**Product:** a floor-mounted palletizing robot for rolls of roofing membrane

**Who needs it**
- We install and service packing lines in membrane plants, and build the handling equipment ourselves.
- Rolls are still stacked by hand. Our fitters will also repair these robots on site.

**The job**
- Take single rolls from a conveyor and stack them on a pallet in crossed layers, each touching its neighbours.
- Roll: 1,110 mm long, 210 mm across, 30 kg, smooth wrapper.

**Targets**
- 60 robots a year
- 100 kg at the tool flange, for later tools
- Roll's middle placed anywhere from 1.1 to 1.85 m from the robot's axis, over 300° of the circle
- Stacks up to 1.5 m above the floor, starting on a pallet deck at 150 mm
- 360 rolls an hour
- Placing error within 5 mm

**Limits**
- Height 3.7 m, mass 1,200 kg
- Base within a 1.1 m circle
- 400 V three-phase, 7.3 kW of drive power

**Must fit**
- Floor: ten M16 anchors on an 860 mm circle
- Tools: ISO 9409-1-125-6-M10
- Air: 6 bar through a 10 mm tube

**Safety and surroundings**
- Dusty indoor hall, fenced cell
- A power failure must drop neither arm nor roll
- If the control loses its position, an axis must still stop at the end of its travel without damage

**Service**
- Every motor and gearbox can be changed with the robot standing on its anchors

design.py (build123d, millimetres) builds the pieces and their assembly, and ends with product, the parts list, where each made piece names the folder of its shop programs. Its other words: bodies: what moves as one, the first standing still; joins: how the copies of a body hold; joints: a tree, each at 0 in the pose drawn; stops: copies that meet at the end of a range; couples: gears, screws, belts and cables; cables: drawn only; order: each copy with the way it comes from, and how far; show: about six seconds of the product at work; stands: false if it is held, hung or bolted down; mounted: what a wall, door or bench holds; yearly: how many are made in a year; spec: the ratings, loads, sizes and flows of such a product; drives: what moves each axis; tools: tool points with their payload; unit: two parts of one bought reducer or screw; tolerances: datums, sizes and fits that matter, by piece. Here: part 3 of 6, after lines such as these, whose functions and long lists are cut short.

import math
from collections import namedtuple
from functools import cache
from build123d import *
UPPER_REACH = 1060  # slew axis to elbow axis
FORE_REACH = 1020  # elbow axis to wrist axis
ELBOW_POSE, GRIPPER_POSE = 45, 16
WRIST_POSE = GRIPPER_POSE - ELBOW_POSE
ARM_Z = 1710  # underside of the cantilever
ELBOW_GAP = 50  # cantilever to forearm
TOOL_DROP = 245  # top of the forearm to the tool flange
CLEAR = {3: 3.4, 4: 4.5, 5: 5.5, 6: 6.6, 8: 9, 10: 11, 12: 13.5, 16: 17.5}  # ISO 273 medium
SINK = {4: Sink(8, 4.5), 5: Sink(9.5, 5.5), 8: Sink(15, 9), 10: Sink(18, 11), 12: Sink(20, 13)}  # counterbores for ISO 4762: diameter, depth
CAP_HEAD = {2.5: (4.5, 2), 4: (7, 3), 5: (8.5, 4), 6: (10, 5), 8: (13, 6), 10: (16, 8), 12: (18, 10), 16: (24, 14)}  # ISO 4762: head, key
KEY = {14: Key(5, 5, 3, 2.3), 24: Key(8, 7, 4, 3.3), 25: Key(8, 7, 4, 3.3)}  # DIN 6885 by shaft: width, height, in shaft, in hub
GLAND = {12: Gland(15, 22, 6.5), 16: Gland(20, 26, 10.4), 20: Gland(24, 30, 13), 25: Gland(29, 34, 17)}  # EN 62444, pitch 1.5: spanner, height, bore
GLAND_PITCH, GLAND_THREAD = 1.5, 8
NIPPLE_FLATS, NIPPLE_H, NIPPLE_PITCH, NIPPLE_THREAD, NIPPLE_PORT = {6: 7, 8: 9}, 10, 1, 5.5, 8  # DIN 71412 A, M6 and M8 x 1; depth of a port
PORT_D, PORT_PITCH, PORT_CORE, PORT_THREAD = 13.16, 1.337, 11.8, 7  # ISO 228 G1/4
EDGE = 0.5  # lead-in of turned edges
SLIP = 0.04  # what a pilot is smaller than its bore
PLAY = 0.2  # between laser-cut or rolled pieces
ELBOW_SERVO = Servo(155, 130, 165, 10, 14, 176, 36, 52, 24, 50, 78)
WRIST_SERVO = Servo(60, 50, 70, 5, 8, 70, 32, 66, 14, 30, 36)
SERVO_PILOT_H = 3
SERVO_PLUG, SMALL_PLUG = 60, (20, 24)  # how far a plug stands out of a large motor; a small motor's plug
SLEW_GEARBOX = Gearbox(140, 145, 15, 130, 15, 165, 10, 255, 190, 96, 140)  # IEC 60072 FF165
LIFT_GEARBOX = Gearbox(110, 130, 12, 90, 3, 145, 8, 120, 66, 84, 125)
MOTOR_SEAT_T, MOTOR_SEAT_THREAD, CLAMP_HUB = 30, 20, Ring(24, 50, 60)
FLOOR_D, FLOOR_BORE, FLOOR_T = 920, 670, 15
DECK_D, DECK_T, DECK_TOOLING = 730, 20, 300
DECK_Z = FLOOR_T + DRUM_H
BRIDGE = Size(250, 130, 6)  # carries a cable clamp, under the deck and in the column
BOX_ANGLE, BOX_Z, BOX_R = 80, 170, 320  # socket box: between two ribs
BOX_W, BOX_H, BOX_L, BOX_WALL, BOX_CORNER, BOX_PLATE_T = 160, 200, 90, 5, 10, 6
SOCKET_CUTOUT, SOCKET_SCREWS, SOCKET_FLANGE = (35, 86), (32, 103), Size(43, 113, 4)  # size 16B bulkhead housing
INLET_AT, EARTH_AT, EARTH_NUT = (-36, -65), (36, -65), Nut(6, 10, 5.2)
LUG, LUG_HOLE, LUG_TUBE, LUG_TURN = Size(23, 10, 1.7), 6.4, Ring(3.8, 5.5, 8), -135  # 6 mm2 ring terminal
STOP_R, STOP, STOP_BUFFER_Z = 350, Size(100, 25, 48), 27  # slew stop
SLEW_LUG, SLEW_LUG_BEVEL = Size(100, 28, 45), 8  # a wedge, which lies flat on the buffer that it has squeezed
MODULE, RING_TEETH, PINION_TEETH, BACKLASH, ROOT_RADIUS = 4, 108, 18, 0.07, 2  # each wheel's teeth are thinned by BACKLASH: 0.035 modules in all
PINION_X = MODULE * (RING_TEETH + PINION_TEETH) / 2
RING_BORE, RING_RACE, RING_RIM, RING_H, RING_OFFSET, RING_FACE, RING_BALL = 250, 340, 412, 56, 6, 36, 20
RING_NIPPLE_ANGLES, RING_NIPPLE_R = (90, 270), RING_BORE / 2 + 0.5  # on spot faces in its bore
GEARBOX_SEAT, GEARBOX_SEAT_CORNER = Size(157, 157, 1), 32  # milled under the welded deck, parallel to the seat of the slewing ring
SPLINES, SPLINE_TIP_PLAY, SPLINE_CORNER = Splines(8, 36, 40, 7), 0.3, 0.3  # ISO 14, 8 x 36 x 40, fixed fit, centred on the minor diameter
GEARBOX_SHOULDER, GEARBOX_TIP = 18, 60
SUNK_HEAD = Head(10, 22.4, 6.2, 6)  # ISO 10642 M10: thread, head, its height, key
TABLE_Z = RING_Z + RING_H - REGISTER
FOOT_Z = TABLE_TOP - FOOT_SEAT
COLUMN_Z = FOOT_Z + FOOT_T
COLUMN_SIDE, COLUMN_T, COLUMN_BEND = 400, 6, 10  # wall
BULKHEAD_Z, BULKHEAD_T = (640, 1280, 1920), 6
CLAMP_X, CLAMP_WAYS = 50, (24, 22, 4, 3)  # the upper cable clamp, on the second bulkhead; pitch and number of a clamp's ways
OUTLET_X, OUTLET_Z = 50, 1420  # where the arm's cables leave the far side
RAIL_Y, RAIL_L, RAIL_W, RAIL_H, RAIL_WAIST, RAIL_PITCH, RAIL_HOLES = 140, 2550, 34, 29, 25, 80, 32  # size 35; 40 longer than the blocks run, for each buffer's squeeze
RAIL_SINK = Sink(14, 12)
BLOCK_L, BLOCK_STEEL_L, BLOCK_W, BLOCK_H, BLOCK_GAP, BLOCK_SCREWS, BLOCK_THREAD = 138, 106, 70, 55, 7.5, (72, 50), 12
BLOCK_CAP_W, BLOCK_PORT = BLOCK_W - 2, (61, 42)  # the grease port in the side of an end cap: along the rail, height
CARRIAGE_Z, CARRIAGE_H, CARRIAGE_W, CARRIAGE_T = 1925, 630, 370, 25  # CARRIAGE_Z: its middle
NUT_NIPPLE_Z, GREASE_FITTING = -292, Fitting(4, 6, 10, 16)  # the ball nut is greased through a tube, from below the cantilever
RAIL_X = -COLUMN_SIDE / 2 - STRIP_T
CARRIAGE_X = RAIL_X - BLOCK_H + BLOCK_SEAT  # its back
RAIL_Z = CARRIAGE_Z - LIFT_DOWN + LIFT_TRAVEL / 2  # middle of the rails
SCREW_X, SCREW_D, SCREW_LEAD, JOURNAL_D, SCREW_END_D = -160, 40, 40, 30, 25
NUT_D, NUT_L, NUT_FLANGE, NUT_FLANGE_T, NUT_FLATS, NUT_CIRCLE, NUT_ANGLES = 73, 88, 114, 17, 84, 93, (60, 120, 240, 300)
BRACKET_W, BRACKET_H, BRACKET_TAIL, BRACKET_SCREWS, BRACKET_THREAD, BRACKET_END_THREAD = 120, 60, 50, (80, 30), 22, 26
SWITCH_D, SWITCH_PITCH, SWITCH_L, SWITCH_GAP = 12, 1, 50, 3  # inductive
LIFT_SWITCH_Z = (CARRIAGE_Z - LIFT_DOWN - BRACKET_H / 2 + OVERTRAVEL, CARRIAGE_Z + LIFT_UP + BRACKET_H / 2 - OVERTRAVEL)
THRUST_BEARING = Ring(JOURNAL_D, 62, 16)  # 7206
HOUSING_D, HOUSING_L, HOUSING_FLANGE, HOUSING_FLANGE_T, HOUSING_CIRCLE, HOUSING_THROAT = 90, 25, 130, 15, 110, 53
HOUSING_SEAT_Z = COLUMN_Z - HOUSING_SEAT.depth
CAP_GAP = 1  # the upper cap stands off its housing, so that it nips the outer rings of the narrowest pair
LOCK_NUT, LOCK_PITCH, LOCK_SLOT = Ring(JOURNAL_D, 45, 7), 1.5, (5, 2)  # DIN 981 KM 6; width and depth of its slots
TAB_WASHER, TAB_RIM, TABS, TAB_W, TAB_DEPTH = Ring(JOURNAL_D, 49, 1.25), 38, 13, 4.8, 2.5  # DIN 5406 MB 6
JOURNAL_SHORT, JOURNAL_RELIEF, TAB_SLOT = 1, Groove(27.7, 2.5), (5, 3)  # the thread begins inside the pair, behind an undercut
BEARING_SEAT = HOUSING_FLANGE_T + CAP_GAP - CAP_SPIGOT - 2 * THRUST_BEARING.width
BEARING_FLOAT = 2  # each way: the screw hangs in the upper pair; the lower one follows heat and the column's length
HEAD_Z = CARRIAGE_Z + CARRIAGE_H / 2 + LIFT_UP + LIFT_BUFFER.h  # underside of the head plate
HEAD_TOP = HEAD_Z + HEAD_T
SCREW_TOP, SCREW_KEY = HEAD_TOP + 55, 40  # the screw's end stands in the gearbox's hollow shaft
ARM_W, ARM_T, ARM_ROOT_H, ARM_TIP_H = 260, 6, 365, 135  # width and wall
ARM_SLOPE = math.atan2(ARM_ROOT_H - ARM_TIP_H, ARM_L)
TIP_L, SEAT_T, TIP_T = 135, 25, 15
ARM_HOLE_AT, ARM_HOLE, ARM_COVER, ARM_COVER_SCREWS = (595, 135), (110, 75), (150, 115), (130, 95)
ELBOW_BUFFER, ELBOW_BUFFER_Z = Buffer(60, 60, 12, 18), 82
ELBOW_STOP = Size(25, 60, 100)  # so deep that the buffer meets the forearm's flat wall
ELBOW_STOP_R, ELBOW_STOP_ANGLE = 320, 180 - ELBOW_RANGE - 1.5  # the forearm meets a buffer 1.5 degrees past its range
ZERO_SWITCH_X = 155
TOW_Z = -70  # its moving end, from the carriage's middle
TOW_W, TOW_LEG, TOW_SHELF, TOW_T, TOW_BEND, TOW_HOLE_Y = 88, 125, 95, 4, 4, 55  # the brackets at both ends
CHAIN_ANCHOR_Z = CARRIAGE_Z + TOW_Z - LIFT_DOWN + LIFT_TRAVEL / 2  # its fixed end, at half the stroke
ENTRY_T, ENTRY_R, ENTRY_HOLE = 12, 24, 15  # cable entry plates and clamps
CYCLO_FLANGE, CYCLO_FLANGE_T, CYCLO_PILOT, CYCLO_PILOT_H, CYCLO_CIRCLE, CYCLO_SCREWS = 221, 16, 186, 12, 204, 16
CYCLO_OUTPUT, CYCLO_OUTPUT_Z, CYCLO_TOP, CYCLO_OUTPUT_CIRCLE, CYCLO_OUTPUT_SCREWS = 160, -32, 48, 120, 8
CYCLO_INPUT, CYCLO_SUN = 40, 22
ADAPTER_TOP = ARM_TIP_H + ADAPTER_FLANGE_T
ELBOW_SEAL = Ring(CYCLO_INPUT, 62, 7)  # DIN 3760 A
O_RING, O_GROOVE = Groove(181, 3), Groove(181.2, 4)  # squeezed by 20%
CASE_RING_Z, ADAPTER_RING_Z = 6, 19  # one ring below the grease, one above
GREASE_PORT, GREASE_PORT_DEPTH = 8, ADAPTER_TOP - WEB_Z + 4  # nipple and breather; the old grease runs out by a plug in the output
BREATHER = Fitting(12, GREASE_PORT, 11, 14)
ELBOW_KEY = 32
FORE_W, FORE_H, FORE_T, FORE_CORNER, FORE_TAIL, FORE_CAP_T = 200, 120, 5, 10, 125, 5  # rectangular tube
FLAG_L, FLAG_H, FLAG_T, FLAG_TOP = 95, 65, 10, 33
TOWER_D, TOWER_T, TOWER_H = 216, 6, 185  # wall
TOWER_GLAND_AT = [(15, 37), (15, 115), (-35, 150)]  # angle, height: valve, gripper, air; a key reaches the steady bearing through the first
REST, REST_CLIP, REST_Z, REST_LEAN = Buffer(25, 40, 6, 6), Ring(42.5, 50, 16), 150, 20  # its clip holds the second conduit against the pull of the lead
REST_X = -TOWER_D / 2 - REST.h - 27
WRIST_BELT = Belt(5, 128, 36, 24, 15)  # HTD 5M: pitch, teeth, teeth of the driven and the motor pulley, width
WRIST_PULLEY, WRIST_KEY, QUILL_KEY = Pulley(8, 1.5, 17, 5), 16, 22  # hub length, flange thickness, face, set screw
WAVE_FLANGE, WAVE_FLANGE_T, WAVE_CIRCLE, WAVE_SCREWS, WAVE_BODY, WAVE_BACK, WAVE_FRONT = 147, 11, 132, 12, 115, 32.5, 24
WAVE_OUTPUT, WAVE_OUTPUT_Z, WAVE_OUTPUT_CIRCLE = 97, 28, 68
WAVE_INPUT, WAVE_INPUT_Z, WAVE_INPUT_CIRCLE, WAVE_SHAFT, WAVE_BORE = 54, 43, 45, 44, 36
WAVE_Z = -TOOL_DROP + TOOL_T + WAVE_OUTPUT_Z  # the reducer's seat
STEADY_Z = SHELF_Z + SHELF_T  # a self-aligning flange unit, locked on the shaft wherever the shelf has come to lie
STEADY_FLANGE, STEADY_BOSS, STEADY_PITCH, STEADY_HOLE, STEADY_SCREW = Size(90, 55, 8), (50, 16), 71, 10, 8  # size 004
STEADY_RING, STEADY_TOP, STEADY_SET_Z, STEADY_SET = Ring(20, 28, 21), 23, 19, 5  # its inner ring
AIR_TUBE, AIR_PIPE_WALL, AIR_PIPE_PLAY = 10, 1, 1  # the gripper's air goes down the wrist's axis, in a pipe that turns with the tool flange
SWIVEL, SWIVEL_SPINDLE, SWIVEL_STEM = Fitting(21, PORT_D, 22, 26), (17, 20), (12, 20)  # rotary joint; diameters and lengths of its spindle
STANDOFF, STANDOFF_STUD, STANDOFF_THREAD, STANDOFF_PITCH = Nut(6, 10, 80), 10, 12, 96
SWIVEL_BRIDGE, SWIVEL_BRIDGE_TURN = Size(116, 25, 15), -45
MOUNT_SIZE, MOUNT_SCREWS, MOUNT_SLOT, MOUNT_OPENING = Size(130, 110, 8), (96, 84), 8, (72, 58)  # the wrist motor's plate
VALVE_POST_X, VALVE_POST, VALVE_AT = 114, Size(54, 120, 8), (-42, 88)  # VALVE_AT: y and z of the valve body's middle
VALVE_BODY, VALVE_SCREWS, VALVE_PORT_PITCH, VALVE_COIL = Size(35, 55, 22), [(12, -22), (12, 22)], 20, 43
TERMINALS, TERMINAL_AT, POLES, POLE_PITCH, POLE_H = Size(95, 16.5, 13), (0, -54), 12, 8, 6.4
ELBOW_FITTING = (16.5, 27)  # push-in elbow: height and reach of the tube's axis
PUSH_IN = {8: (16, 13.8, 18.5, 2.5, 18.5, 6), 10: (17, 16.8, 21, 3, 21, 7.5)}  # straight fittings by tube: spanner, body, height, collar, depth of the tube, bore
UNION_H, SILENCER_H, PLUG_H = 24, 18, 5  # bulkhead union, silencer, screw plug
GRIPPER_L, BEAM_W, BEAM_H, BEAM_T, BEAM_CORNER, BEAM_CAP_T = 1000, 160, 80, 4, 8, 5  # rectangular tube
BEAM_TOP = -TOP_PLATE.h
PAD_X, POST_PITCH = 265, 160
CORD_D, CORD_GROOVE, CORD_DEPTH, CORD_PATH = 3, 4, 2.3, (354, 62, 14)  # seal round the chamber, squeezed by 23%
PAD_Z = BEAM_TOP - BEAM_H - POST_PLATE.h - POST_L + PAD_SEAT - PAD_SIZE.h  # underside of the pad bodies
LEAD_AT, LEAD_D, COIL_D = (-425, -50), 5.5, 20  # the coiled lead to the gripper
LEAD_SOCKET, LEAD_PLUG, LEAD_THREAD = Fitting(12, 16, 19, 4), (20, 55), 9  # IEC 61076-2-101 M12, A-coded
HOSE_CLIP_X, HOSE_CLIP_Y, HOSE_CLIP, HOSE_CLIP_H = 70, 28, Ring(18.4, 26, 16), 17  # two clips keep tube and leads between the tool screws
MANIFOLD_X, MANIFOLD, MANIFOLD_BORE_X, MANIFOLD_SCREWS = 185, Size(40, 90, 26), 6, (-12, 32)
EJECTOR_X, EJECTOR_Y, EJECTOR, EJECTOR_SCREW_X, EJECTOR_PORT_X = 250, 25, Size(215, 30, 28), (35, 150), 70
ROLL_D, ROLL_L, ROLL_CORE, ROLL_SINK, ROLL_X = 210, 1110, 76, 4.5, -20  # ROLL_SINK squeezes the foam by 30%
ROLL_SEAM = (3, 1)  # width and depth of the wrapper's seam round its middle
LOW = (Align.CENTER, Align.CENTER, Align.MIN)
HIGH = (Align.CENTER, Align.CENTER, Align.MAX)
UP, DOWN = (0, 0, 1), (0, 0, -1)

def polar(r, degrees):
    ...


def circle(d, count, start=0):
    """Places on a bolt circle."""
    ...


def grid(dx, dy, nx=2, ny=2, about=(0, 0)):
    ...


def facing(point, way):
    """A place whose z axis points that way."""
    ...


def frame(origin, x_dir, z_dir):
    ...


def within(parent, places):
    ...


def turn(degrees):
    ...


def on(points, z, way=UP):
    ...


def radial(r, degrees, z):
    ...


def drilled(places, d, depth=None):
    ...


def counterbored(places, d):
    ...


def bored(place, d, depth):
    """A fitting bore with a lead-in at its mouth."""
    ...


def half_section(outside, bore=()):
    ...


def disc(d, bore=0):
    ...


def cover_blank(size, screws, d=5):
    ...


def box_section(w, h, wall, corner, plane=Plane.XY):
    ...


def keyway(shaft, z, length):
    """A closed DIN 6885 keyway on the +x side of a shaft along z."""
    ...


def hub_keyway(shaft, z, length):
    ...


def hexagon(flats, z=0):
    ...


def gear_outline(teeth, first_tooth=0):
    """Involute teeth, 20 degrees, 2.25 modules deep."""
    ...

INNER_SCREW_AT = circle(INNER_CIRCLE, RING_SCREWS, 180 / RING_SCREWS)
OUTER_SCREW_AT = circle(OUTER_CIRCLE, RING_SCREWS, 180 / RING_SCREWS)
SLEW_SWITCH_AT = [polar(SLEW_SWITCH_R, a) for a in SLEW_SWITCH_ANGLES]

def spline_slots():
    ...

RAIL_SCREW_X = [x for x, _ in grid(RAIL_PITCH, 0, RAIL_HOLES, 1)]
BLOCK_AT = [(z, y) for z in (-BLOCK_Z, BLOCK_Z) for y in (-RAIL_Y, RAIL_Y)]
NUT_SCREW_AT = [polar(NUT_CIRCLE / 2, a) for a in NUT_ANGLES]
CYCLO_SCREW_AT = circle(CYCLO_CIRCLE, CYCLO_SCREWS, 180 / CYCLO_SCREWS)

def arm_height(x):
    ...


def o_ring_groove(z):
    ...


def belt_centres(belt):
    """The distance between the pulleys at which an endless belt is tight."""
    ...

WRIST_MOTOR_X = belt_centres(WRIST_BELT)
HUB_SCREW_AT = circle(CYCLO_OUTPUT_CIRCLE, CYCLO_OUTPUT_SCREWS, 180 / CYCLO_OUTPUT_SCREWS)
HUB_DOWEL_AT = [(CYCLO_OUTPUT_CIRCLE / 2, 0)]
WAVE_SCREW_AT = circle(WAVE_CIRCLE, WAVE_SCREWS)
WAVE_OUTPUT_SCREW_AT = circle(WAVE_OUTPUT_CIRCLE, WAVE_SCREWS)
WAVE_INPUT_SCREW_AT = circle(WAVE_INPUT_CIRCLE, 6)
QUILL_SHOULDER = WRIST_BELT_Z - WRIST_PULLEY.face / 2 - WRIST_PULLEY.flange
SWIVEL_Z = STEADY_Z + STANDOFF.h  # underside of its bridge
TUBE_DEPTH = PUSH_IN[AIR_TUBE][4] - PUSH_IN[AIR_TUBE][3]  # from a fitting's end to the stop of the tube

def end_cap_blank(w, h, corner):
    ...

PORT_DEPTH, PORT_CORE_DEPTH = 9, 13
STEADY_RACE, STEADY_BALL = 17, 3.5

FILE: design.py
def make_steady_bearing_inner():
    bore, outside, width = STEADY_RING
    with BuildPart() as ring:
        revolve(half_section([(outside, STEADY_TOP - width, STEADY_TOP)], [(bore, STEADY_TOP - width, STEADY_TOP)]), Axis.Z)
        with Locations((0, 0, STEADY_FLANGE.h)):
            Torus(STEADY_RACE, STEADY_BALL)
        drilled([radial(outside / 2, 0, STEADY_SET_Z)], STEADY_SET, STEADY_SET)
    return ring.part


def make_lock_nut():
    (d, outside, height), (slot_w, slot_depth) = LOCK_NUT, LOCK_SLOT
    with BuildPart() as nut:
        with BuildSketch(Plane.XZ):
            Polygon((d / 2, 0), (TAB_RIM / 2, 0), (outside / 2, 2), (outside / 2, height), (d / 2, height), align=None)
        revolve(axis=Axis.Z)
        with PolarLocations(outside / 2, 4):
            Box(2 * slot_depth, slot_w, 3 * height, mode=Mode.SUBTRACT)
    return nut.part


def make_tab_washer():
    """The inner tab, toward +x, lies in the shaft's slot; the outer tab beside it is bent up into a slot of the nut."""
    bore, outside, t = TAB_WASHER
    rim, upright = TAB_RIM / 2, LOCK_NUT.outside / 2 - LOCK_SLOT[1] + PLAY
    rise = (outside / 2 - rim) * math.tan(math.radians(25))
    with BuildPart() as washer:
        extrude(disc(TAB_RIM, bore), t)
        for k in range(1, TABS):
            with BuildSketch(Plane.XZ.rotated((0, 0, 360 * k / TABS))):
                Polygon((rim - 1, 0), (rim, 0), (outside / 2, rise), (outside / 2, rise + t), (rim, t), (rim - 1, t), align=None)
            extrude(amount=TAB_W / 2, both=True)
        with BuildSketch(Plane.XZ):
            Polygon((bore / 2 - TAB_DEPTH, 0), (upright + t, 0), (upright + t, TAB_W), (upright, TAB_W), (upright, t), (bore / 2 - TAB_DEPTH, t),
                align=None)
        extrude(amount=TAB_W / 2, both=True)
    return washer.part


def make_lip_seal():
    shaft, outside, width = ELBOW_SEAL
    with BuildPart() as seal:
        with BuildSketch(Plane.XZ):  # the open side faces the grease, below
            Polygon((outside / 2, 0), (outside / 2, width), (shaft / 2 + 2, width), (shaft / 2, 2), (shaft / 2 + 1, 1), (shaft / 2 + 3, 1),
                (shaft / 2 + 4, width - 2), (outside / 2 - 2, width - 2), (outside / 2 - 2, 0), align=None)
        revolve(axis=Axis.Z)
    return seal.part


def make_o_ring(size=O_RING):
    with BuildPart() as ring:
        Torus((size.d + size.w) / 2, size.w / 2)
    return ring.part


def make_pad_seal():
    with BuildPart() as cord:
        with BuildSketch(Plane.YZ):
            with Locations((CORD_PATH[1] / 2, 0)):
                Circle(CORD_D / 2)
        with BuildLine():
            length, width, corner = CORD_PATH
            FilletPolyline((0, width / 2), (length / 2, width / 2), (length / 2, 0), radius=corner)
        sweep()
        mirror(about=Plane.XZ)
        mirror(about=Plane.YZ)
    return cord.part


# ---------------------------------------------------------------- servo motors: flange on z = 0, shaft along +z, plugs toward +x, but a small motor's encoder plug toward -x
def servo_outline(servo):
    """The body, with its corners fluted for the flange screws."""
    frame, _, bolts, screw = servo[:4]
    flute = bolts / 2 / math.sqrt(2) - CAP_HEAD[screw][0] / 2 - 1
    with BuildSketch() as outline:
        Rectangle(frame - 2, frame - 2)
        with GridLocations(2 * flute + frame, 2 * flute + frame, 2, 2):
            RectangleRounded(frame, frame, screw / 2, mode=Mode.SUBTRACT)
    return outline.sketch


def plug_z(servo, encoder=False):
    frame, _, _, _, flange, stator, brake, cap = servo[:8]
    return -flange - stator - brake - cap / 2 if encoder else max(frame / 6.5, 14) - flange - stator


def plug_end(servo, encoder=False):
    """Where the cable leaves a plug, and which way."""
    if servo.frame > 100:
        return (servo.frame / 2 + SERVO_PLUG - 15 * encoder, 0, plug_z(servo, encoder)), (1, 0, 0)
    if encoder:
        return (-servo.frame / 2 - SMALL_PLUG[0] / 2, 0, plug_z(servo, encoder) + SMALL_PLUG[1] / 2), UP
    return (servo.frame / 2 + SMALL_PLUG[0], 0, plug_z(servo)), (1, 0, 0)


def servo_plug(servo, encoder=False):
    (x, _, _), _ = plug_end(servo, encoder)
    z, start = plug_z(servo, encoder), 0.36 * servo.frame
    if servo.frame > 100:
        with Locations(facing((start, 0, z), (1, 0, 0))):
            Box(38 - 8 * encoder, 38 - 8 * encoder, 0.14 * servo.frame + 8 - 10 * encoder, align=LOW)
            Cylinder(15 - 3 * encoder, x - start - 14, align=LOW)
            Cylinder(10 - 2 * encoder, x - start, align=LOW)
    else:
        reach = servo.frame / 2 + SMALL_PLUG[0]
        with Locations((math.copysign(start + reach, x) / 2, 0, z)):
            Box(reach - start, *SMALL_PLUG)


def make_servo_case(servo):
    frame, pilot, bolts, screw, flange, stator = servo[:6]
    with BuildPart() as case:
        extrude(servo_outline(servo), -flange - stator)
        extrude(end_cap_blank(frame, frame, frame / 9), -flange)
        Cylinder(pilot / 2 - SLIP / 2, SERVO_PILOT_H, align=LOW)
        servo_plug(servo)
        drilled(on(circle(bolts, 4, 45), 0), CLEAR[screw], flange)
        Hole(servo.shaft / 2 + 0.1)
        with Locations((0, 0, -flange - stator / 2)):  # the stator's bore
            Cylinder(servo.rotor / 2 + 0.5, 0.7 * stator + 0.4, mode=Mode.SUBTRACT)
    return case.part


def make_servo_brake(servo):
    with BuildPart() as brake:
        with BuildSketch(Plane.XY.offset(-servo.flange - servo.stator)):
            add(servo_outline(servo))
        extrude(amount=-servo.brake)
        chamfer(brake.faces().sort_by(Axis.Z)[-1].edges(), 0.6)  # the seam
        drilled(on([(0, 0)], -servo.flange - servo.stator), servo.shaft + 0.2, servo.brake)
    return brake.part


def make_servo_encoder(servo):
    frame, _, _, _, flange, stator, brake, cap, shaft = servo[:9]
    width = frame - 2 if frame < 100 else 0.78 * frame
    with BuildPart() as encoder:
        with BuildSketch(Plane.XY.offset(-flange - stator - brake)):
            RectangleRounded(width, width, 0.45 * width)
        extrude(amount=-cap)
        fillet(encoder.faces().sort_by(Axis.Z)[0].edges(), 4)
        servo_plug(servo, True)
        drilled(on([(0, 0)], -flange - stator - brake), shaft + 0.2, 12)
    return encoder.part


def make_servo_shaft(servo, key=None, key_z=0):
    flange, stator, brake, _, shaft, length, core_d = servo[4:]
    core_z = -flange - 0.85 * stator, -flange - 0.15 * stator
    with BuildPart() as rotor:
        revolve(half_section([(shaft, -flange - stator - brake - 10, core_z[0]), (core_d, *core_z), (shaft, core_z[1], length)]), Axis.Z)
        if key:
            keyway(shaft, key_z, key)
    return rotor.part


# ---------------------------------------------------------------- slewing ring and gearboxes
RING_PORTS = [facing((*polar(RING_NIPPLE_R, a), RING_H / 2), (*polar(-1, a), 0)) for a in RING_NIPPLE_ANGLES]


def make_slewing_ring_inner():
    with BuildPart() as ring:
        extrude(disc(RING_RACE - SLIP, RING_BORE), RING_H - RING_OFFSET)
        with Locations((0, 0, RING_H / 2)):  # the row of balls
            Torus(RING_RACE / 2, RING_BALL / 2)
        counterbored(on(INNER_SCREW_AT, RING_H - RING_OFFSET), 10)
        with Locations(*RING_PORTS):
            Cylinder(7, 2, align=LOW, mode=Mode.SUBTRACT)
        drilled(RING_PORTS, GREASE_PORT, NIPPLE_PORT)
    return ring.part

def make_slewing_ring_outer():
    with BuildPart() as ring:
        with BuildSketch(Plane.XY.offset(RING_OFFSET)):
            add(gear_outline(RING_TEETH, 180 / RING_TEETH))
        extrude(amount=RING_FACE)
        with Locations((0, 0, RING_H)):
            Cylinder(RING_RIM / 2 - SLIP / 2, RING_H - RING_OFFSET - RING_FACE, align=HIGH)
        Hole(RING_RACE / 2 + 0.2)
        with Locations((0, 0, RING_H / 2)):
            Torus(RING_RACE / 2, RING_BALL / 2 + 0.1, mode=Mode.SUBTRACT)
        counterbored(on(OUTER_SCREW_AT, RING_OFFSET, DOWN), 10)
    return ring.part


# The gearboxes: flange on z = 0, output along +z, motor toward +x. Their outputs as turned steps
SLEW_OUTPUT = [(40, -SLEW_GEARBOX.axis - 20, -75), (110, -75, -35), (55, -35, GEARBOX_SHOULDER)]
LIFT_OUTPUT = [(50, -LIFT_GEARBOX.axis - 20, -32), (80, -32, -16), (50, -16, LIFT_GEARBOX.pilot_h)]
LIFT_HOLLOW = SCREW_TOP - HEAD_TOP + 5  # how far the bore for the screw's end goes behind the flange


def motor_seat(box):
    return frame((box.reach, 0, -box.axis), (0, -1, 0), (-1, 0, 0))


def motor_screws(box, servo, z=0):
    return within(motor_seat(box), on(circle(servo.bolts, 4, 45), z, DOWN))


def input_steps(box, output):
    """Clamp hub and pinion shaft, from the motor's seat inward."""
    start = SERVO_PILOT_H + 2
    return [(CLAMP_HUB.outside, start, start + CLAMP_HUB.width), (16, start + CLAMP_HUB.width, box.reach - output[0][0] / 2 - 0.5)]


def room_for(steps):
    for d, z0, z1 in steps:
        with Locations((0, 0, (z0 + z1) / 2)):
            Cylinder(d / 2 + 0.1, z1 - z0 + 0.4, mode=Mode.SUBTRACT)


def make_gearbox_case(box, servo, output):
    with BuildPart() as case:
        revolve(half_section([(box.body, -box.length, 0), (box.pilot - SLIP, 0, box.pilot_h)]), Axis.Z)
        extrude(end_cap_blank(box.flange, box.flange, 14), -box.flange_t)
        with BuildSketch(Plane(motor_seat(box))):
            RectangleRounded(servo.frame, servo.frame, 14)
        extrude(amount=MOTOR_SEAT_T)
        with Locations(motor_seat(box)):
            Cylinder(box.neck / 2, box.reach, align=LOW)
            Cylinder(servo.pilot / 2, SERVO_PILOT_H + 2, align=LOW, mode=Mode.SUBTRACT)
            room_for(input_steps(box, output))
        room_for(output)
        drilled(on(circle(box.circle, 4, 45), 0), CLEAR[box.screw], box.flange_t)
        drilled(motor_screws(box, servo), servo.screw, MOTOR_SEAT_THREAD)
    return case.part


def make_gearbox_input(box, servo, output):
    with BuildPart() as pinion:
        revolve(half_section(input_steps(box, output)), Axis.Z)
        drilled(on([(0, 0)], 0, DOWN), CLAMP_HUB.bore, servo.shaft_l + 2)
    return pinion.part


def make_gearbox_output():
    with BuildPart() as carrier:
        revolve(half_section(SLEW_OUTPUT + [(SPLINES.minor, GEARBOX_SHOULDER, GEARBOX_TIP)]), Axis.Z)
        with BuildSketch(Plane.XY.offset(GEARBOX_SHOULDER)):
            add(spline_slots())
            Circle((SPLINES.major - SPLINE_TIP_PLAY) / 2, mode=Mode.INTERSECT)
        extrude(amount=GEARBOX_TIP - GEARBOX_SHOULDER - 2 * EDGE)
        drilled(on([(0, 0)], GEARBOX_TIP), SUNK_HEAD.d, 24)
    return carrier.part


def make_lift_gearbox_output():
    with BuildPart() as hollow:
        revolve(half_section(LIFT_OUTPUT), Axis.Z)
        bored(Pos(0, 0, LIFT_GEARBOX.pilot_h), SCREW_END_D, LIFT_GEARBOX.pilot_h + LIFT_HOLLOW)
        hub_keyway(SCREW_END_D, -LIFT_HOLLOW, LIFT_GEARBOX.pilot_h + LIFT_HOLLOW)
    return hollow.part


# ---------------------------------------------------------------- rails and ball screw
def rail_section(play=0):
    w, n, h = RAIL_W / 2 + play, RAIL_WAIST / 2 + play, RAIL_H
    with BuildSketch(Plane.YZ) as section:
        Polygon((0, 0), (w, 0), (w, 0.45 * h), (n, 0.58 * h), (n, 0.68 * h), (w, 0.8 * h), (w, 0.95 * h + play), (w - 0.05 * h, h + play),
            (0, h + play), align=None)
        mirror(about=Plane.YZ)
    return section.sketch


def make_rail():
    with BuildPart() as rail:
        extrude(rail_section(), RAIL_L / 2, both=True)
        with Locations(*[(x, 0, RAIL_H) for x in RAIL_SCREW_X]):
            CounterBoreHole(CLEAR[8] / 2, RAIL_SINK.d / 2, RAIL_SINK.depth)
    return rail.part


BLOCK_NIPPLE = facing((BLOCK_PORT[0], BLOCK_CAP_W / 2, BLOCK_PORT[1]), (0, 1, 0))


def make_guide_block():
    with BuildPart() as block:
        with Locations((0, 0, BLOCK_GAP)):
            Box(BLOCK_STEEL_L, BLOCK_W, BLOCK_H - BLOCK_GAP, align=LOW)
            Box(BLOCK_L, BLOCK_CAP_W, BLOCK_H - BLOCK_GAP - 2.5, align=LOW)  # end caps with their wipers
        extrude(rail_section(0.1), BLOCK_L, both=True, mode=Mode.SUBTRACT)
        drilled(on(grid(*BLOCK_SCREWS), BLOCK_H), 8, BLOCK_THREAD)
        drilled([BLOCK_NIPPLE], 6, NIPPLE_PORT)
    return block.part


def pulley_length(pulley):
    return pulley.hub + 2 * pulley.flange + pulley.face


LOWER_SHOULDER = HOUSING_SEAT_Z + HOUSING_FLANGE_T - BEARING_SEAT + CAP_GAP + BEARING_FLOAT
UPPER_SHOULDER = HEAD_Z - HOUSING_FLANGE_T + BEARING_SEAT
PAIR_W = 2 * THRUST_BEARING.width  # ISO 492: up to 0.5 less
JOURNAL_L, JOURNAL_THREAD = PAIR_W - JOURNAL_SHORT, LOCK_NUT.width + 5
JOURNAL_TOP = UPPER_SHOULDER + JOURNAL_L + JOURNAL_THREAD
JOURNALS = [Pos(0, 0, LOWER_SHOULDER) * Rot(180, 0, 0), Pos(0, 0, UPPER_SHOULDER)]  # from each shoulder outward
SCREW_KEY_Z = SCREW_TOP - SCREW_KEY / 2 - 3
NUT_PORT = facing((-NUT_FLATS / 2, 0, -NUT_FLANGE_T / 2), (-1, 0, 0))
ELBOW_KEY_Z = ELBOW_SERVO.shaft_l - ELBOW_KEY / 2 - 3
WRIST_MOTOR_KEY_Z = WRIST_SERVO.shaft_l - WRIST_KEY / 2 - 7


def make_ball_screw():
    """z is the height above the floor."""
    with BuildPart() as screw:
        revolve(half_section([(JOURNAL_D, LOWER_SHOULDER - JOURNAL_L - JOURNAL_THREAD, LOWER_SHOULDER),
            (SCREW_D, LOWER_SHOULDER, UPPER_SHOULDER), (JOURNAL_D, UPPER_SHOULDER, JOURNAL_TOP), (SCREW_END_D, JOURNAL_TOP, SCREW_TOP)]), Axis.Z)
        with BuildSketch(*[Plane(journal).offset(JOURNAL_L) for journal in JOURNALS]):  # undercuts
            add(disc(JOURNAL_D + 1, JOURNAL_RELIEF.d))
        extrude(amount=-JOURNAL_RELIEF.w, mode=Mode.SUBTRACT)
        with Locations(*within(Pos(JOURNAL_D / 2, 0, 0), JOURNALS)):  # slots for the washers' tabs
            with Locations((0, 0, JOURNAL_L - 1)):
                Box(2 * TAB_SLOT[1], TAB_SLOT[0], JOURNAL_THREAD + 1, align=LOW, mode=Mode.SUBTRACT)
        keyway(SCREW_END_D, SCREW_KEY_Z, SCREW_KEY)
    return screw.part


def make_ball_nut():
    with BuildPart() as nut:
        Cylinder(NUT_FLANGE / 2, NUT_FLANGE_T, align=HIGH)
        Box(NUT_FLATS, NUT_FLANGE, NUT_FLANGE_T, align=HIGH, mode=Mode.INTERSECT)
        revolve(half_section([(NUT_D - SLIP, 0, NUT_L - NUT_FLANGE_T)]), Axis.Z)
        drilled(on(NUT_SCREW_AT, 0), CLEAR[10])
        drilled([NUT_PORT], GREASE_FITTING.thread, NIPPLE_PORT)
        Hole(SCREW_D / 2 + 0.2)
    return nut.part


# ---------------------------------------------------------------- toothed belts: the driven pulley at the origin, the motor's on +x
def belt_geometry(belt):
    pitch, _, n1, n2, _ = belt
    r1, r2, c = n1 * pitch / math.tau, n2 * pitch / math.tau, belt_centres(belt)
    a = math.asin((r1 - r2) / c)
    return r1, r2, c, a, c * math.cos(a)


def belt_point(belt, s, h):
    """s along the pitch line, clockwise from the top of the driven pulley, and h outside it."""
    r1, r2, c, a, run = belt_geometry(belt)
    wrap = r2 * (math.pi - 2 * a)
    if s < run:
        return (r1 + h) * math.sin(a) + s * math.cos(a), (r1 + h) * math.cos(a) - s * math.sin(a)
    if s < run + wrap:
        t = math.pi / 2 - a - (s - run) / r2
        return c + (r2 + h) * math.cos(t), (r2 + h) * math.sin(t)
    if s < 2 * run + wrap:
        s -= run + wrap
        return c + (r2 + h) * math.sin(a) - s * math.cos(a), -(r2 + h) * math.cos(a) - s * math.sin(a)
    t = a - math.pi / 2 - (s - 2 * run - wrap) / r1
    return (r1 + h) * math.cos(t), (r1 + h) * math.sin(t)


def pulley_turns(belt):
    """The angles at which the two pulleys' grooves take the belt's teeth."""
    r1, r2, _, a, run = belt_geometry(belt)
    first = math.degrees(math.pi / 2 - a + belt.pitch / 2 / r1), math.degrees(math.pi / 2 - a + (run - belt.pitch / 2) / r2)
    return [angle % (360 / teeth) for angle, teeth in zip(first, belt[2:4])]


BELT_LAND, BELT_BACK, BELT_TOOTH = 0.086, 0.2, [(-0.33, 0), (-0.18, 0.37), (0.18, 0.37), (0.33, 0)]  # in pitches
PULLEY_GROOVE = [(0.05, -0.38), (-0.42, -0.22), (-0.42, 0.22), (0.05, 0.38)]


def make_belt(belt):
    pitch, teeth, _, _, width = belt
    r1, r2, c, a, _ = belt_geometry(belt)
    r1, r2 = r1 + BELT_BACK * pitch, r2 + BELT_BACK * pitch
    top1, top2 = (r1 * math.sin(a), r1 * math.cos(a)), (c + r2 * math.sin(a), r2 * math.cos(a))
    with BuildPart() as loop:
        with BuildSketch():
            with BuildLine():
                Line(top1, top2)
                ThreePointArc(top2, (c + r2, 0), (top2[0], -top2[1]))
                Line((top2[0], -top2[1]), (top1[0], -top1[1]))
                ThreePointArc((top1[0], -top1[1]), (-r1, 0), top1)
            make_face()
            Polygon(*[belt_point(belt, (k + 0.5 + u) * pitch, -(BELT_LAND + depth) * pitch) for k in range(teeth)
                for u, depth in BELT_TOOTH][::-1], align=None, mode=Mode.SUBTRACT)
        extrude(amount=width / 2, both=True)
    return loop.part


def pulley_hub(belt, teeth):
    return round(0.8 * teeth * belt.pitch / math.pi)


@cache
def make_pulley(belt, teeth, pulley, bore):
    """Hub on z = 0, teeth above it; keyway and set screw toward +x."""
    pitch, (hub, flange, face, screw) = belt.pitch, pulley
    tip = teeth * pitch / math.tau - BELT_LAND * pitch
    with BuildPart() as wheel:
        with BuildSketch(Plane.XY.offset(hub + flange)):
            Circle(tip)
            with PolarLocations(tip, teeth):
                Polygon(*[(x * pitch, y * pitch) for x, y in PULLEY_GROOVE[::-1]], align=None, mode=Mode.SUBTRACT)
        extrude(amount=face)
        with Locations((0, 0, hub), (0, 0, hub + flange + face)):
            Cylinder(tip + pitch / 2, flange, align=LOW)
        Cylinder(pulley_hub(belt, teeth) / 2, hub, align=LOW)
        Hole(bore / 2)
        hub_keyway(bore, 0, pulley_length(pulley))
        with Locations(facing((0, 0, hub / 2), (1, 0, 0))):
            Cylinder(screw / 2, tip, align=LOW, mode=Mode.SUBTRACT)
    return wheel.part


# ---------------------------------------------------------------- reducers
CYCLO_RACES = (-17, 3)  # its pair of angular contact bearings


def make_cyclo_case():
    with BuildPart() as case:
        revolve(half_section([(CYCLO_PILOT, -26, -CYCLO_FLANGE_T), (CYCLO_FLANGE, -CYCLO_FLANGE_T, 0), (CYCLO_PILOT - SLIP, 0, CYCLO_PILOT_H)],
            [(CYCLO_OUTPUT + 0.2, -26, CYCLO_PILOT_H)]), Axis.Z)
        with Locations(*[(0, 0, z) for z in CYCLO_RACES]):
            Torus(CYCLO_OUTPUT / 2, 6.1, mode=Mode.SUBTRACT)
        extrude(o_ring_groove(CASE_RING_Z), O_GROOVE.w / 2, both=True, mode=Mode.SUBTRACT)
        drilled(on(CYCLO_SCREW_AT, 0), CLEAR[8])
    return case.part


def make_cyclo_output():
    with BuildPart() as carrier:
        revolve(half_section([(CYCLO_OUTPUT - SLIP, CYCLO_OUTPUT_Z, CYCLO_TOP)]), Axis.Z)
        with Locations(*[(0, 0, z) for z in CYCLO_RACES]):
            Torus(CYCLO_OUTPUT / 2, 6)
        with Locations(*[(x, y, CYCLO_TOP) for x, y in circle(CYCLO_SUN + 51, 3)]):  # the crankshafts' spur gears
            Cylinder(25, 10, align=LOW)
        drilled(on([(0, 0)], CYCLO_TOP), CYCLO_SUN + 0.4, 20)
        drilled(on(HUB_SCREW_AT, CYCLO_OUTPUT_Z), 12, 22)
        drilled(on(HUB_DOWEL_AT, CYCLO_OUTPUT_Z), 10, 13)
        drilled(on([(0, 0)], CYCLO_OUTPUT_Z), PORT_D, PORT_DEPTH)  # the drain
        Hole(PORT_CORE / 2)
    return carrier.part


CYCLO_INPUT_TOP = ADAPTER_TOP - 10
ELBOW_SET_Z = ADAPTER_TOP - ELBOW_KEY_Z


def make_cyclo_input():
    with BuildPart() as gear:
        revolve(half_section([(CYCLO_SUN, CYCLO_TOP - 14, CYCLO_TOP + 14), (CYCLO_INPUT, CYCLO_TOP + 14, CYCLO_INPUT_TOP)]), Axis.Z)
        drilled(on([(0, 0)], ADAPTER_TOP), ELBOW_SERVO.shaft, ELBOW_SERVO.shaft_l)
        hub_keyway(ELBOW_SERVO.shaft, ADAPTER_TOP - ELBOW_SERVO.shaft_l, ELBOW_SERVO.shaft_l)
        drilled([radial(CYCLO_INPUT / 2, 0, ELBOW_SET_Z)], 6, 6)
    return gear.part


def make_wave_housing():
    """The seat is z = 0, the output looks along +z."""
    with BuildPart() as case:
        revolve(half_section([(WAVE_BODY - SLIP, -WAVE_BACK, 0), (WAVE_FLANGE, 0, WAVE_FLANGE_T), (WAVE_BODY, WAVE_FLANGE_T, WAVE_FRONT)],
            [(WAVE_SHAFT + 0.2, -WAVE_BACK, 2), (WAVE_OUTPUT + 0.2, 2, WAVE_FRONT)]), Axis.Z)
        with Locations((0, 0, 13)):  # race of the crossed rollers
            Torus(WAVE_OUTPUT / 2, 4.1, mode=Mode.SUBTRACT)
        with Locations((0, 0, -14)):  # room of the wave generator
            Cylinder(39.2, 12.4, mode=Mode.SUBTRACT)
        drilled(on(WAVE_SCREW_AT, 0), CLEAR[5], WAVE_FLANGE_T)
    return case.part


def make_wave_output():
    with BuildPart() as ring:
        revolve(half_section([(WAVE_OUTPUT - SLIP, 2.2, WAVE_OUTPUT_Z)], [(WAVE_SHAFT + 0.4, 2.2, WAVE_OUTPUT_Z)]), Axis.Z)
        with Locations((0, 0, 13)):
            Torus(WAVE_OUTPUT / 2, 4)
        drilled(on(WAVE_OUTPUT_SCREW_AT, WAVE_OUTPUT_Z), 5, 12)
    return ring.part


def make_wave_input():
    with BuildPart() as shaft:
        steps = [(WAVE_INPUT - SLIP, -WAVE_INPUT_Z, -WAVE_BACK - 0.4), (WAVE_SHAFT, -WAVE_BACK - 0.4, -20), (78, -20, -8),
            (WAVE_SHAFT, -8, WAVE_FRONT)]
        revolve(half_section(steps, [(WAVE_BORE, -WAVE_INPUT_Z, WAVE_FRONT)]), Axis.Z)
        drilled(on(WAVE_INPUT_SCREW_AT, -WAVE_INPUT_Z), 4, 9)
    return shaft.part


# ---------------------------------------------------------------- electric and pneumatic fittings: seat on z = 0, thread below
@cache
def make_gland(d):
    flats, height, bore = GLAND[d]
    with BuildPart() as gland:
        revolve(half_section([(d, -GLAND_THREAD, 0), (0.96 * flats, 0, height)]), Axis.Z)
        extrude(hexagon(flats), 0.2 * height)
        extrude(hexagon(flats, 0.35 * height), 0.35 * height)
        Hole(bore / 2)
    return gland.part


CONDUIT_THREAD = 13


@cache
def make_conduit_fitting(size):
    conduit, thread, flats, height = size
    with BuildPart() as fitting:
        revolve(half_section([(thread, -CONDUIT_THREAD, 0), (flats - 1, 0, height - 22), (conduit + 6, height - 22, height)],
            [(thread - 5, -CONDUIT_THREAD, height - 20), (conduit + 0.4, height - 20, height)]), Axis.Z)
        with BuildSketch():
            add(hexagon(flats))
            Circle(thread / 2, mode=Mode.SUBTRACT)
        extrude(amount=7)
    return fitting.part


@cache
def make_nipple(d):
    with BuildPart() as nipple:
        revolve(half_section([(d, -NIPPLE_THREAD, 0), (4.5, 0, NIPPLE_H - 4), (6.5, NIPPLE_H - 4, NIPPLE_H)]), Axis.Z)
        extrude(hexagon(NIPPLE_FLATS[d]), 3)
        Hole(1)
    return nipple.part


def make_breather():
    cap, thread, flats, height = BREATHER
    with BuildPart() as breather:
        revolve(half_section([(thread, -NIPPLE_THREAD, 0), (thread, 0, height / 2), (cap, height / 2, height)]), Axis.Z)
        extrude(hexagon(flats), 4)
        drilled(on([(0, 0)], -NIPPLE_THREAD, DOWN), 3, height)
    return breather.part


def make_grease_fitting():
    tube, thread, flats, height = GREASE_FITTING
    with BuildPart() as fitting:
        revolve(half_section([(thread, -NIPPLE_THREAD, 0), (flats - 1, 0, height)]), Axis.Z)
        extrude(hexagon(flats), 5)
        drilled(on([(0, 0)], height), tube + 0.2, height - 3)
        Hole(tube / 4)
    return fitting.part


def make_conduit_rest():
    """A post with a clip that snaps round the conduit; x is up the tower."""
    with BuildPart() as rest:
        Cylinder(REST.d / 2, REST.h + REST_CLIP.width / 2, align=LOW)
        with Locations(Location((0, 0, -REST_X - TOWER_D / 2), (0, 90 + REST_LEAN, 0))):
            Cylinder(REST_CLIP.outside / 2, REST_CLIP.width)
            Cylinder(REST_CLIP.bore / 2, 2 * REST.d, mode=Mode.SUBTRACT)
            Box(REST_CLIP.outside, 0.8 * REST_CLIP.bore, REST.d, align=(Align.MAX, Align.CENTER, Align.CENTER), mode=Mode.SUBTRACT)
        Cylinder(REST.stud / 2, REST.stud_l, align=HIGH)
    return rest.part


def make_standoff():
    with BuildPart() as standoff:
        extrude(hexagon(STANDOFF.flats), STANDOFF.h)
        Cylinder(STANDOFF.d / 2, STANDOFF_STUD, align=HIGH)
        drilled(on([(0, 0)], STANDOFF.h), STANDOFF.d, STANDOFF_THREAD)
    return standoff.part


def make_air_swivel():
    """Its spindle looks along +z."""
    stem_d, stem_l = SWIVEL_STEM
    with BuildPart() as body:
        revolve(half_section([(SWIVEL.thread, -PORT_THREAD, 0), (SWIVEL.d, 0, SWIVEL.h)]), Axis.Z)
        extrude(hexagon(SWIVEL.flats), 8)
        Hole(PUSH_IN[AIR_TUBE][5] / 2)
        drilled(on([(0, 0)], SWIVEL.h), stem_d + SLIP, stem_l + PLAY)
        with Locations((0, 0, SWIVEL.h - stem_l / 2)):
            Torus(stem_d / 2, 2 + SLIP, mode=Mode.SUBTRACT)
    return body.part


def make_air_swivel_spindle():
    (d, length), (stem_d, stem_l) = SWIVEL_SPINDLE, SWIVEL_STEM
    with BuildPart() as spindle:
        revolve(half_section([(stem_d, SWIVEL.h - stem_l, SWIVEL.h + EDGE), (d, SWIVEL.h + EDGE, SWIVEL.h + length)]), Axis.Z)
        with Locations((0, 0, SWIVEL.h - stem_l / 2)):
            Torus(stem_d / 2, 2)
        Hole(PUSH_IN[AIR_TUBE][5] / 2)
        drilled(on([(0, 0)], SWIVEL.h + length), AIR_TUBE, TUBE_DEPTH)
    return spindle.part


def make_lead_socket():
    d, thread, flats, height = LEAD_SOCKET
    with BuildPart() as socket:
        revolve(half_section([(thread, -GLAND_THREAD, 0), (d, 0, height + LEAD_THREAD)]), Axis.Z)
        extrude(hexagon(flats), height)
        drilled(on([(0, 0)], height + LEAD_THREAD), d - 3, LEAD_THREAD)
    return socket.part


def make_lead_plug():
    d, length = LEAD_PLUG
    with BuildPart() as plug:
        revolve(half_section([(d, 0, 14), (d - 1.5, 14, length - 10), (d - 3, length - 10, length)]), Axis.Z)
        drilled(on([(0, 0)], 0, DOWN), LEAD_SOCKET.d, LEAD_THREAD + 1)
        drilled(on([(0, 0)], length), LEAD_D, 12)
    return plug.part


def make_hose_clip():
    with BuildPart() as clip:
        Box(HOSE_CLIP.width, HOSE_CLIP.width, HOSE_CLIP_H, align=LOW)
        with Locations(facing((0, 0, HOSE_CLIP_H), (1, 0, 0))):
            Cylinder(HOSE_CLIP.outside / 2, HOSE_CLIP.width)
            Hole(HOSE_CLIP.bore / 2)
        drilled(on([(0, 0)], 0), 4, HOSE_CLIP_H)
    return clip.part


def make_beam_cap():
    w, h, corner = BEAM_W - 2 * BEAM_T, BEAM_H - 2 * BEAM_T, BEAM_CORNER - BEAM_T
    with BuildPart() as cap:
        extrude(end_cap_blank(BEAM_W, BEAM_H, BEAM_CORNER), BEAM_CAP_T)
        extrude(box_section(w - 2, h - 2, 2.5, corner), 22, DOWN)
        for z in (-5, -11, -17):
            extrude(box_section(w, h, 2, corner, Plane.XY.offset(z)), 1.5, DOWN)
    return cap.part


def entry_holes():
    return [(0, 0), *circle(2 * ENTRY_R, 6)]


def make_entry_plate(ways):
    with BuildPart() as plate:
        extrude(cover_blank(ARM_COVER, ARM_COVER_SCREWS), 4)
        extrude(end_cap_blank(*ARM_HOLE, 12), ENTRY_T)
        drilled(on(ways, ENTRY_T), ENTRY_HOLE)
    return plate.part


def make_socket(pins):
    with BuildPart() as housing:
        extrude(end_cap_blank(SOCKET_FLANGE.l, SOCKET_FLANGE.w, 4), SOCKET_FLANGE.h)
        extrude(end_cap_blank(SOCKET_FLANGE.l, 93, 4), 29)
        with Locations((0, 0, 14)):  # the insert lies sunk in the hood's mouth
            Box(34, 84, 20, align=LOW, mode=Mode.SUBTRACT)
        with Locations(*on(grid(7, 9, 4, 8), 14)):  # contacts
            Cylinder(1.25, 9, align=LOW) if pins else Hole(1.5, 8)
        with GridLocations(SOCKET_FLANGE.l, 50, 2, 2):  # pins of the locking lever
            with Locations(facing((0, 0, 16), (1, 0, 0))):
                Cylinder(4, 8)
        drilled(on(grid(*SOCKET_SCREWS), 0), CLEAR[4], SOCKET_FLANGE.h)
    return housing.part


def make_bulkhead_union():
    with BuildPart() as union:
        revolve(half_section([(20, -UNION_H, 0), (18, 0, UNION_H)]), Axis.Z)
        extrude(hexagon(24), 6)
        Hole(5.2)
    return union.part


@cache
def make_push_in_fitting(tube):
    flats, d, height, collar, insert, bore = PUSH_IN[tube]
    with BuildPart() as body:
        Cylinder(d / 2, height, align=LOW)
        chamfer(body.faces().sort_by(Axis.Z)[-1].edges(), 0.6)
        extrude(hexagon(flats), 5.5)
        Cylinder(PORT_D / 2, PORT_THREAD, align=HIGH)
        chamfer(body.faces().sort_by(Axis.Z)[0].edges(), PORT_PITCH * 0.6)
        Hole(bore / 2)
        with Locations((0, 0, height)):
            Cylinder(tube / 2 + 0.1, insert - collar, align=HIGH, mode=Mode.SUBTRACT)  # the tube stops here
            Cylinder(tube / 2 + 1, 6, align=HIGH, mode=Mode.SUBTRACT)  # room for the collar's sleeve
    return body.part


@cache
def make_push_in_collar(tube):
    height, proud = PUSH_IN[tube][2:4]
    with BuildPart() as collar:
        with Locations((0, 0, height - 4.5)):
            Cylinder(tube / 2 + 0.95, 4.5 + proud, align=LOW)
        with Locations((0, 0, height + 1.1)):
            Cylinder(tube / 2 + 2, proud - 1.1, align=LOW)
        chamfer(collar.faces().sort_by(Axis.Z)[-1].edges(), 0.3)
        with Locations((0, 0, height)):
            Cylinder(tube / 2 + 0.1, 20, mode=Mode.SUBTRACT)
    return collar.part


def make_push_in_elbow():
    height, reach = ELBOW_FITTING
    with BuildPart() as elbow:
        revolve(half_section([(PORT_D, -PORT_THREAD, 0), (15, 0, height + 6)]), Axis.Z)
        extrude(hexagon(16), 5.5)
        with Locations(facing((-8, 0, height), (1, 0, 0))):
            Cylinder(9, reach + 8, align=LOW)
        drilled([facing((reach, 0, height), (1, 0, 0))], 10.2, reach + 3)
        drilled(on([(0, 0)], 0), 7, height)
    return elbow.part


def make_port_plug(height):
    """A screw plug, or with more height a sintered silencer."""
    with BuildPart() as plug:
        revolve(half_section([(PORT_D, -PORT_THREAD, 0), (14, 0, height)]), Axis.Z)
        extrude(hexagon(15), 4)
    return plug.part


def make_switch():
    """An M12 barrel; its face is z = 0 and looks along +z."""
    with BuildPart() as switch:
        revolve(half_section([(SWITCH_D - 2, -SWITCH_L, 8 - SWITCH_L), (SWITCH_D, 8 - SWITCH_L, 0)]), Axis.Z)
    return switch.part


VALVE_PORTS = [(-1, -VALVE_PORT_PITCH / 2), (-1, VALVE_PORT_PITCH / 2), (1, 0)]  # side and place: supply, exhaust, outlet


def valve_port(side, along):
    return facing((side * VALVE_BODY.l / 2, along, VALVE_BODY.h / 2), (side, 0, 0))


def make_valve_body():
    with BuildPart() as body:
        Box(*VALVE_BODY, align=LOW)
        drilled([valve_port(*port) for port in VALVE_PORTS], PORT_D, PORT_THREAD + 1)
        drilled([valve_port(*port) for port in VALVE_PORTS], 7, VALVE_BODY.l / 2)
        drilled([facing((0, 0, VALVE_BODY.h / 2), (0, 1, 0))], 9, VALVE_PORT_PITCH / 2 + 4)  # the spool's bore
        drilled(on(VALVE_SCREWS, 0), CLEAR[4])
    return body.part


VALVE_PLUG_Y = 14 - VALVE_BODY.w / 2 - VALVE_COIL


def make_valve_coil():
    with BuildPart() as coil:
        with Locations((0, -VALVE_BODY.w / 2, 0.3)):
            Box(VALVE_BODY.l - 2, VALVE_COIL, VALVE_BODY.h - 0.6, align=(Align.CENTER, Align.MAX, Align.MIN))
        with Locations((VALVE_BODY.l / 2 - 1, VALVE_PLUG_Y, 1)):  # its plug
            Box(24, 26, VALVE_BODY.h - 2, align=(Align.MIN, Align.CENTER, Align.MIN))
    return coil.part


def make_terminal_strip():
    with BuildPart() as strip:
        Box(TERMINALS.l - 2, 5, 2.5, align=LOW)  # the web that joins the poles
        with GridLocations(POLE_PITCH, 0, POLES, 1):
            Box(POLE_PITCH - 1, TERMINALS.w, POLE_H, align=LOW)
        towers = grid(POLE_PITCH, 8.4, POLES, 2)
        with Locations(*towers):
            Cylinder(3, TERMINALS.h, align=LOW)
        drilled(on(towers, TERMINALS.h), 4.5, 2)  # down to the heads of its clamp screws
        drilled(on(grid(POLE_PITCH, 0, POLES - 1, 1), 0), 2.7)
    return strip.part


EJECTOR_SOCKET_X = 12


def make_ejector():
    """Air goes in at x = 0; valves, filter, nozzles and silencer follow in line."""
    l, w, h = EJECTOR
    with BuildPart() as ejector:
        Box(l, w, h, align=(Align.MIN, Align.CENTER, Align.MIN))
        fillet(ejector.edges().filter_by(Axis.X).group_by(Axis.Z)[-1], 4)
        with Locations(*[(l - 10 - 7 * k, 0, h) for k in range(6)]):  # slots of the silencer
            Box(3, w - 10, 6, mode=Mode.SUBTRACT)
        with Locations((EJECTOR_SOCKET_X, 0, h)):  # M8 plug
            Cylinder(4.5, 6, align=LOW)
        drilled([facing((0, 0, MANIFOLD.h / 2), (1, 0, 0))], 8.2, 18)
        drilled(on([(EJECTOR_PORT_X, 0)], 0), PORT_D, PORT_DEPTH)
        with Locations(*[(x, 0, h) for x in EJECTOR_SCREW_X]):
            CounterBoreHole(CLEAR[4] / 2, SINK[4].d / 2, 7)
    return ejector.part


def make_roll():
    with BuildPart() as roll:
        extrude(disc(ROLL_D, ROLL_CORE), ROLL_L / 2, both=True)
        fillet(roll.edges().filter_by(GeomType.CIRCLE).group_by(SortBy.RADIUS)[-1], 15)
        extrude(disc(ROLL_D + 2, ROLL_D - 2 * ROLL_SEAM[1]), ROLL_SEAM[0] / 2, both=True, mode=Mode.SUBTRACT)
    return roll.part


# ================================================================ where everything stands
FLIP = Rot(180, 0, 0)
DECK, TABLE, FOOT, HEAD = Pos(0, 0, DECK_Z), Pos(0, 0, TABLE_Z), Pos(0, 0, FOOT_Z), Pos(0, 0, HEAD_Z)
SOCKET_BOX = turn(BOX_ANGLE) * frame((BOX_R, 0, FLOOR_T + BOX_Z), (0, 1, 0), (1, 0, 0))
SOCKET_PLATE = SOCKET_BOX * Pos(0, 0, BOX_L)
EARTH = SOCKET_PLATE * Pos(*EARTH_AT, 0) * FLIP * turn(LUG_TURN)
GEARBOX = Pos(PINION_X, 0, DECK_Z + GEARBOX_SEAT.h) * turn(180)
SLEW_MOTOR = GEARBOX * motor_seat(SLEW_GEARBOX)
BRIDGES = [Pos(0, 0, DECK_Z - BRIDGE.h), Pos(CLAMP_X, 0, COLUMN_Z + BULKHEAD_Z[1] + BULKHEAD_T)]
CLAMPS = [bridge * Pos(0, 0, BRIDGE.h) for bridge in BRIDGES]
SLEW_STOP = Pos(-STOP_R, 0, DECK_Z + DECK_T)
COLUMN_BACK = frame((COLUMN_SIDE / 2 - COLUMN_T, 0, COLUMN_Z), (0, 1, 0), (1, 0, 0))
OUTLET = frame((OUTLET_X, COLUMN_SIDE / 2, COLUMN_Z + OUTLET_Z), (-1, 0, 0), (0, 1, 0))
CHAIN_ANCHOR = Pos(OUTLET_X, COLUMN_SIDE / 2, CHAIN_ANCHOR_Z)
CHAIN_TOW = Pos(CARRIAGE_X - CARRIAGE_T + TOW_W / 2, CARRIAGE_W / 2, CARRIAGE_Z + TOW_Z)
RAILS = [frame((RAIL_X, side * RAIL_Y, RAIL_Z), (0, 0, side), (-1, 0, 0)) for side in (-1, 1)]
HOUSINGS = [Pos(SCREW_X, 0, HOUSING_SEAT_Z + HOUSING_FLANGE_T) * FLIP, Pos(SCREW_X, 0, HEAD_Z - HOUSING_FLANGE_T)]
BEARING_PAIRS = within(Pos(SCREW_X, 0, 0), JOURNALS)  # back to back
CAPS = [HOUSINGS[0] * Pos(0, 0, HOUSING_FLANGE_T), HOUSINGS[1] * Pos(0, 0, HOUSING_FLANGE_T + CAP_GAP)]
THRUST_BEARINGS = [pair * Pos(0, 0, k * THRUST_BEARING.width) for pair in BEARING_PAIRS for k in (0, 1)]
LIFT_HEAD = Pos(SCREW_X, 0, HEAD_TOP) * FLIP
LIFT_MOTOR = LIFT_HEAD * motor_seat(LIFT_GEARBOX)
SCREW = Pos(SCREW_X, 0, 0)
BLOCKS = [frame((RAIL_X, y, CARRIAGE_Z + z), (0, 0, y), (-1, 0, 0)) for z, y in BLOCK_AT]  # their grease ports look outward
CARRIAGE = frame((CARRIAGE_X, 0, CARRIAGE_Z), UP, (-1, 0, 0))
ROOT = CARRIAGE * Pos(0, 0, CARRIAGE_T)
NUT = Pos(SCREW_X, 0, CARRIAGE_Z - (BRACKET_H - SLIP) / 2)

ARM = Pos(-UPPER_REACH, 0, ARM_Z)
ROOF = ARM * Pos(TIP_L, 0, arm_height(TIP_L)) * Rot(0, -math.degrees(ARM_SLOPE), 0) * Pos(0, 0, -ARM_T)
ARM_HOLES = [ARM * frame((ARM_HOLE_AT[0], side * ARM_W / 2, ARM_HOLE_AT[1]), (-side, 0, 0), (0, side, 0)) for side in (-1, 1)]
ELBOW_STOPS = [ARM * turn(side * ELBOW_STOP_ANGLE) * Pos(ELBOW_STOP_R, -side * (FORE_W / 2 + ELBOW_BUFFER.h + ELBOW_STOP.l / 2),
    0) * turn(side * 90) for side in (-1, 1)]
ELBOW_MOTOR = ARM * Pos(0, 0, ADAPTER_TOP) * FLIP
ZERO_SWITCH = ARM * Pos(ZERO_SWITCH_X, 0, FLAG_TOP + SWITCH_GAP - ELBOW_GAP) * FLIP
SLEW_SWITCHES = on(SLEW_SWITCH_AT, TABLE_Z - SLEW_LUG.h - SWITCH_GAP)
LIFT_SWITCHES = [facing((SCREW_X + BRACKET_TAIL + SWITCH_GAP, 0, z), (-1, 0, 0)) for z in LIFT_SWITCH_Z]
FOREARM = Pos(-UPPER_REACH, 0, ARM_Z - ELBOW_GAP) * turn(ELBOW_POSE)
WRIST = FOREARM * Pos(-FORE_REACH, 0, 0)
WAVE = WRIST * Pos(0, 0, WAVE_Z) * FLIP
QUILL = WRIST * turn(pulley_turns(WRIST_BELT)[0])
WRIST_MOTOR = WRIST * Pos(WRIST_MOTOR_X, 0, MOUNT_SIZE.h) * FLIP
WRIST_ROTOR = WRIST * Pos(WRIST_MOTOR_X, 0, MOUNT_SIZE.h) * turn(pulley_turns(WRIST_BELT)[1]) * FLIP
WRIST_PULLEY_TOP = QUILL_SHOULDER + pulley_length(WRIST_PULLEY)
WRIST_PULLEYS = [QUILL * Pos(0, 0, WRIST_PULLEY_TOP) * FLIP, WRIST_ROTOR * Pos(0, 0, MOUNT_SIZE.h - WRIST_PULLEY_TOP)]
VALVE_POST_AT = WRIST * frame((VALVE_POST_X, VALVE_AT[0], 0), (0, 1, 0), (1, 0, 0))
VALVE = VALVE_POST_AT * Pos(0, VALVE_AT[1], VALVE_POST.h)
VALVE_ELBOWS = [VALVE * frame(tuple(valve_port(*VALVE_PORTS[0]).position), (0, -1, 0), (-1, 0, 0)),
    VALVE * frame(tuple(valve_port(*VALVE_PORTS[2]).position), (0, 1, 0.6), (1, 0, 0))]
STEADY_INNER = WRIST * Pos(0, 0, STEADY_Z) * turn(TOWER_GLAND_AT[0][0])
GRIPPER = WRIST * Pos(0, 0, -TOOL_DROP) * turn(WRIST_POSE)
BEAM = GRIPPER * Pos(0, 0, BEAM_TOP)
PADS = [GRIPPER * Pos(side * PAD_X, 0, PAD_Z) for side in (-1, 1)]
SWIVEL_AT = WRIST * Pos(0, 0, SWIVEL_Z) * turn(SWIVEL_BRIDGE_TURN)
SWIVEL_ELBOW = WRIST * Pos(0, 0, SWIVEL_Z + SWIVEL_BRIDGE.h) * turn(TOWER_GLAND_AT[2][0])
MANIFOLD_AT = BEAM * Pos(MANIFOLD_X, 0, 0)
MANIFOLD_OUTLETS = [MANIFOLD_AT * facing((MANIFOLD.l / 2, side * EJECTOR_Y, MANIFOLD.h / 2), (1, 0, 0)) for side in (-1, 1)]


def in_keyway(shaft, z):
    """A key on the +x side of a shaft along z."""
    return frame((shaft / 2 - KEY[shaft].in_shaft, 0, z), UP, (1, 0, 0))


def on_key(place, pulley, bore, length):
    """A set screw in a pulley's hub, with its tip on the key."""
    return place * facing((bore / 2 - KEY[bore].in_shaft + KEY[bore].h + length, 0, pulley.hub / 2), (1, 0, 0))
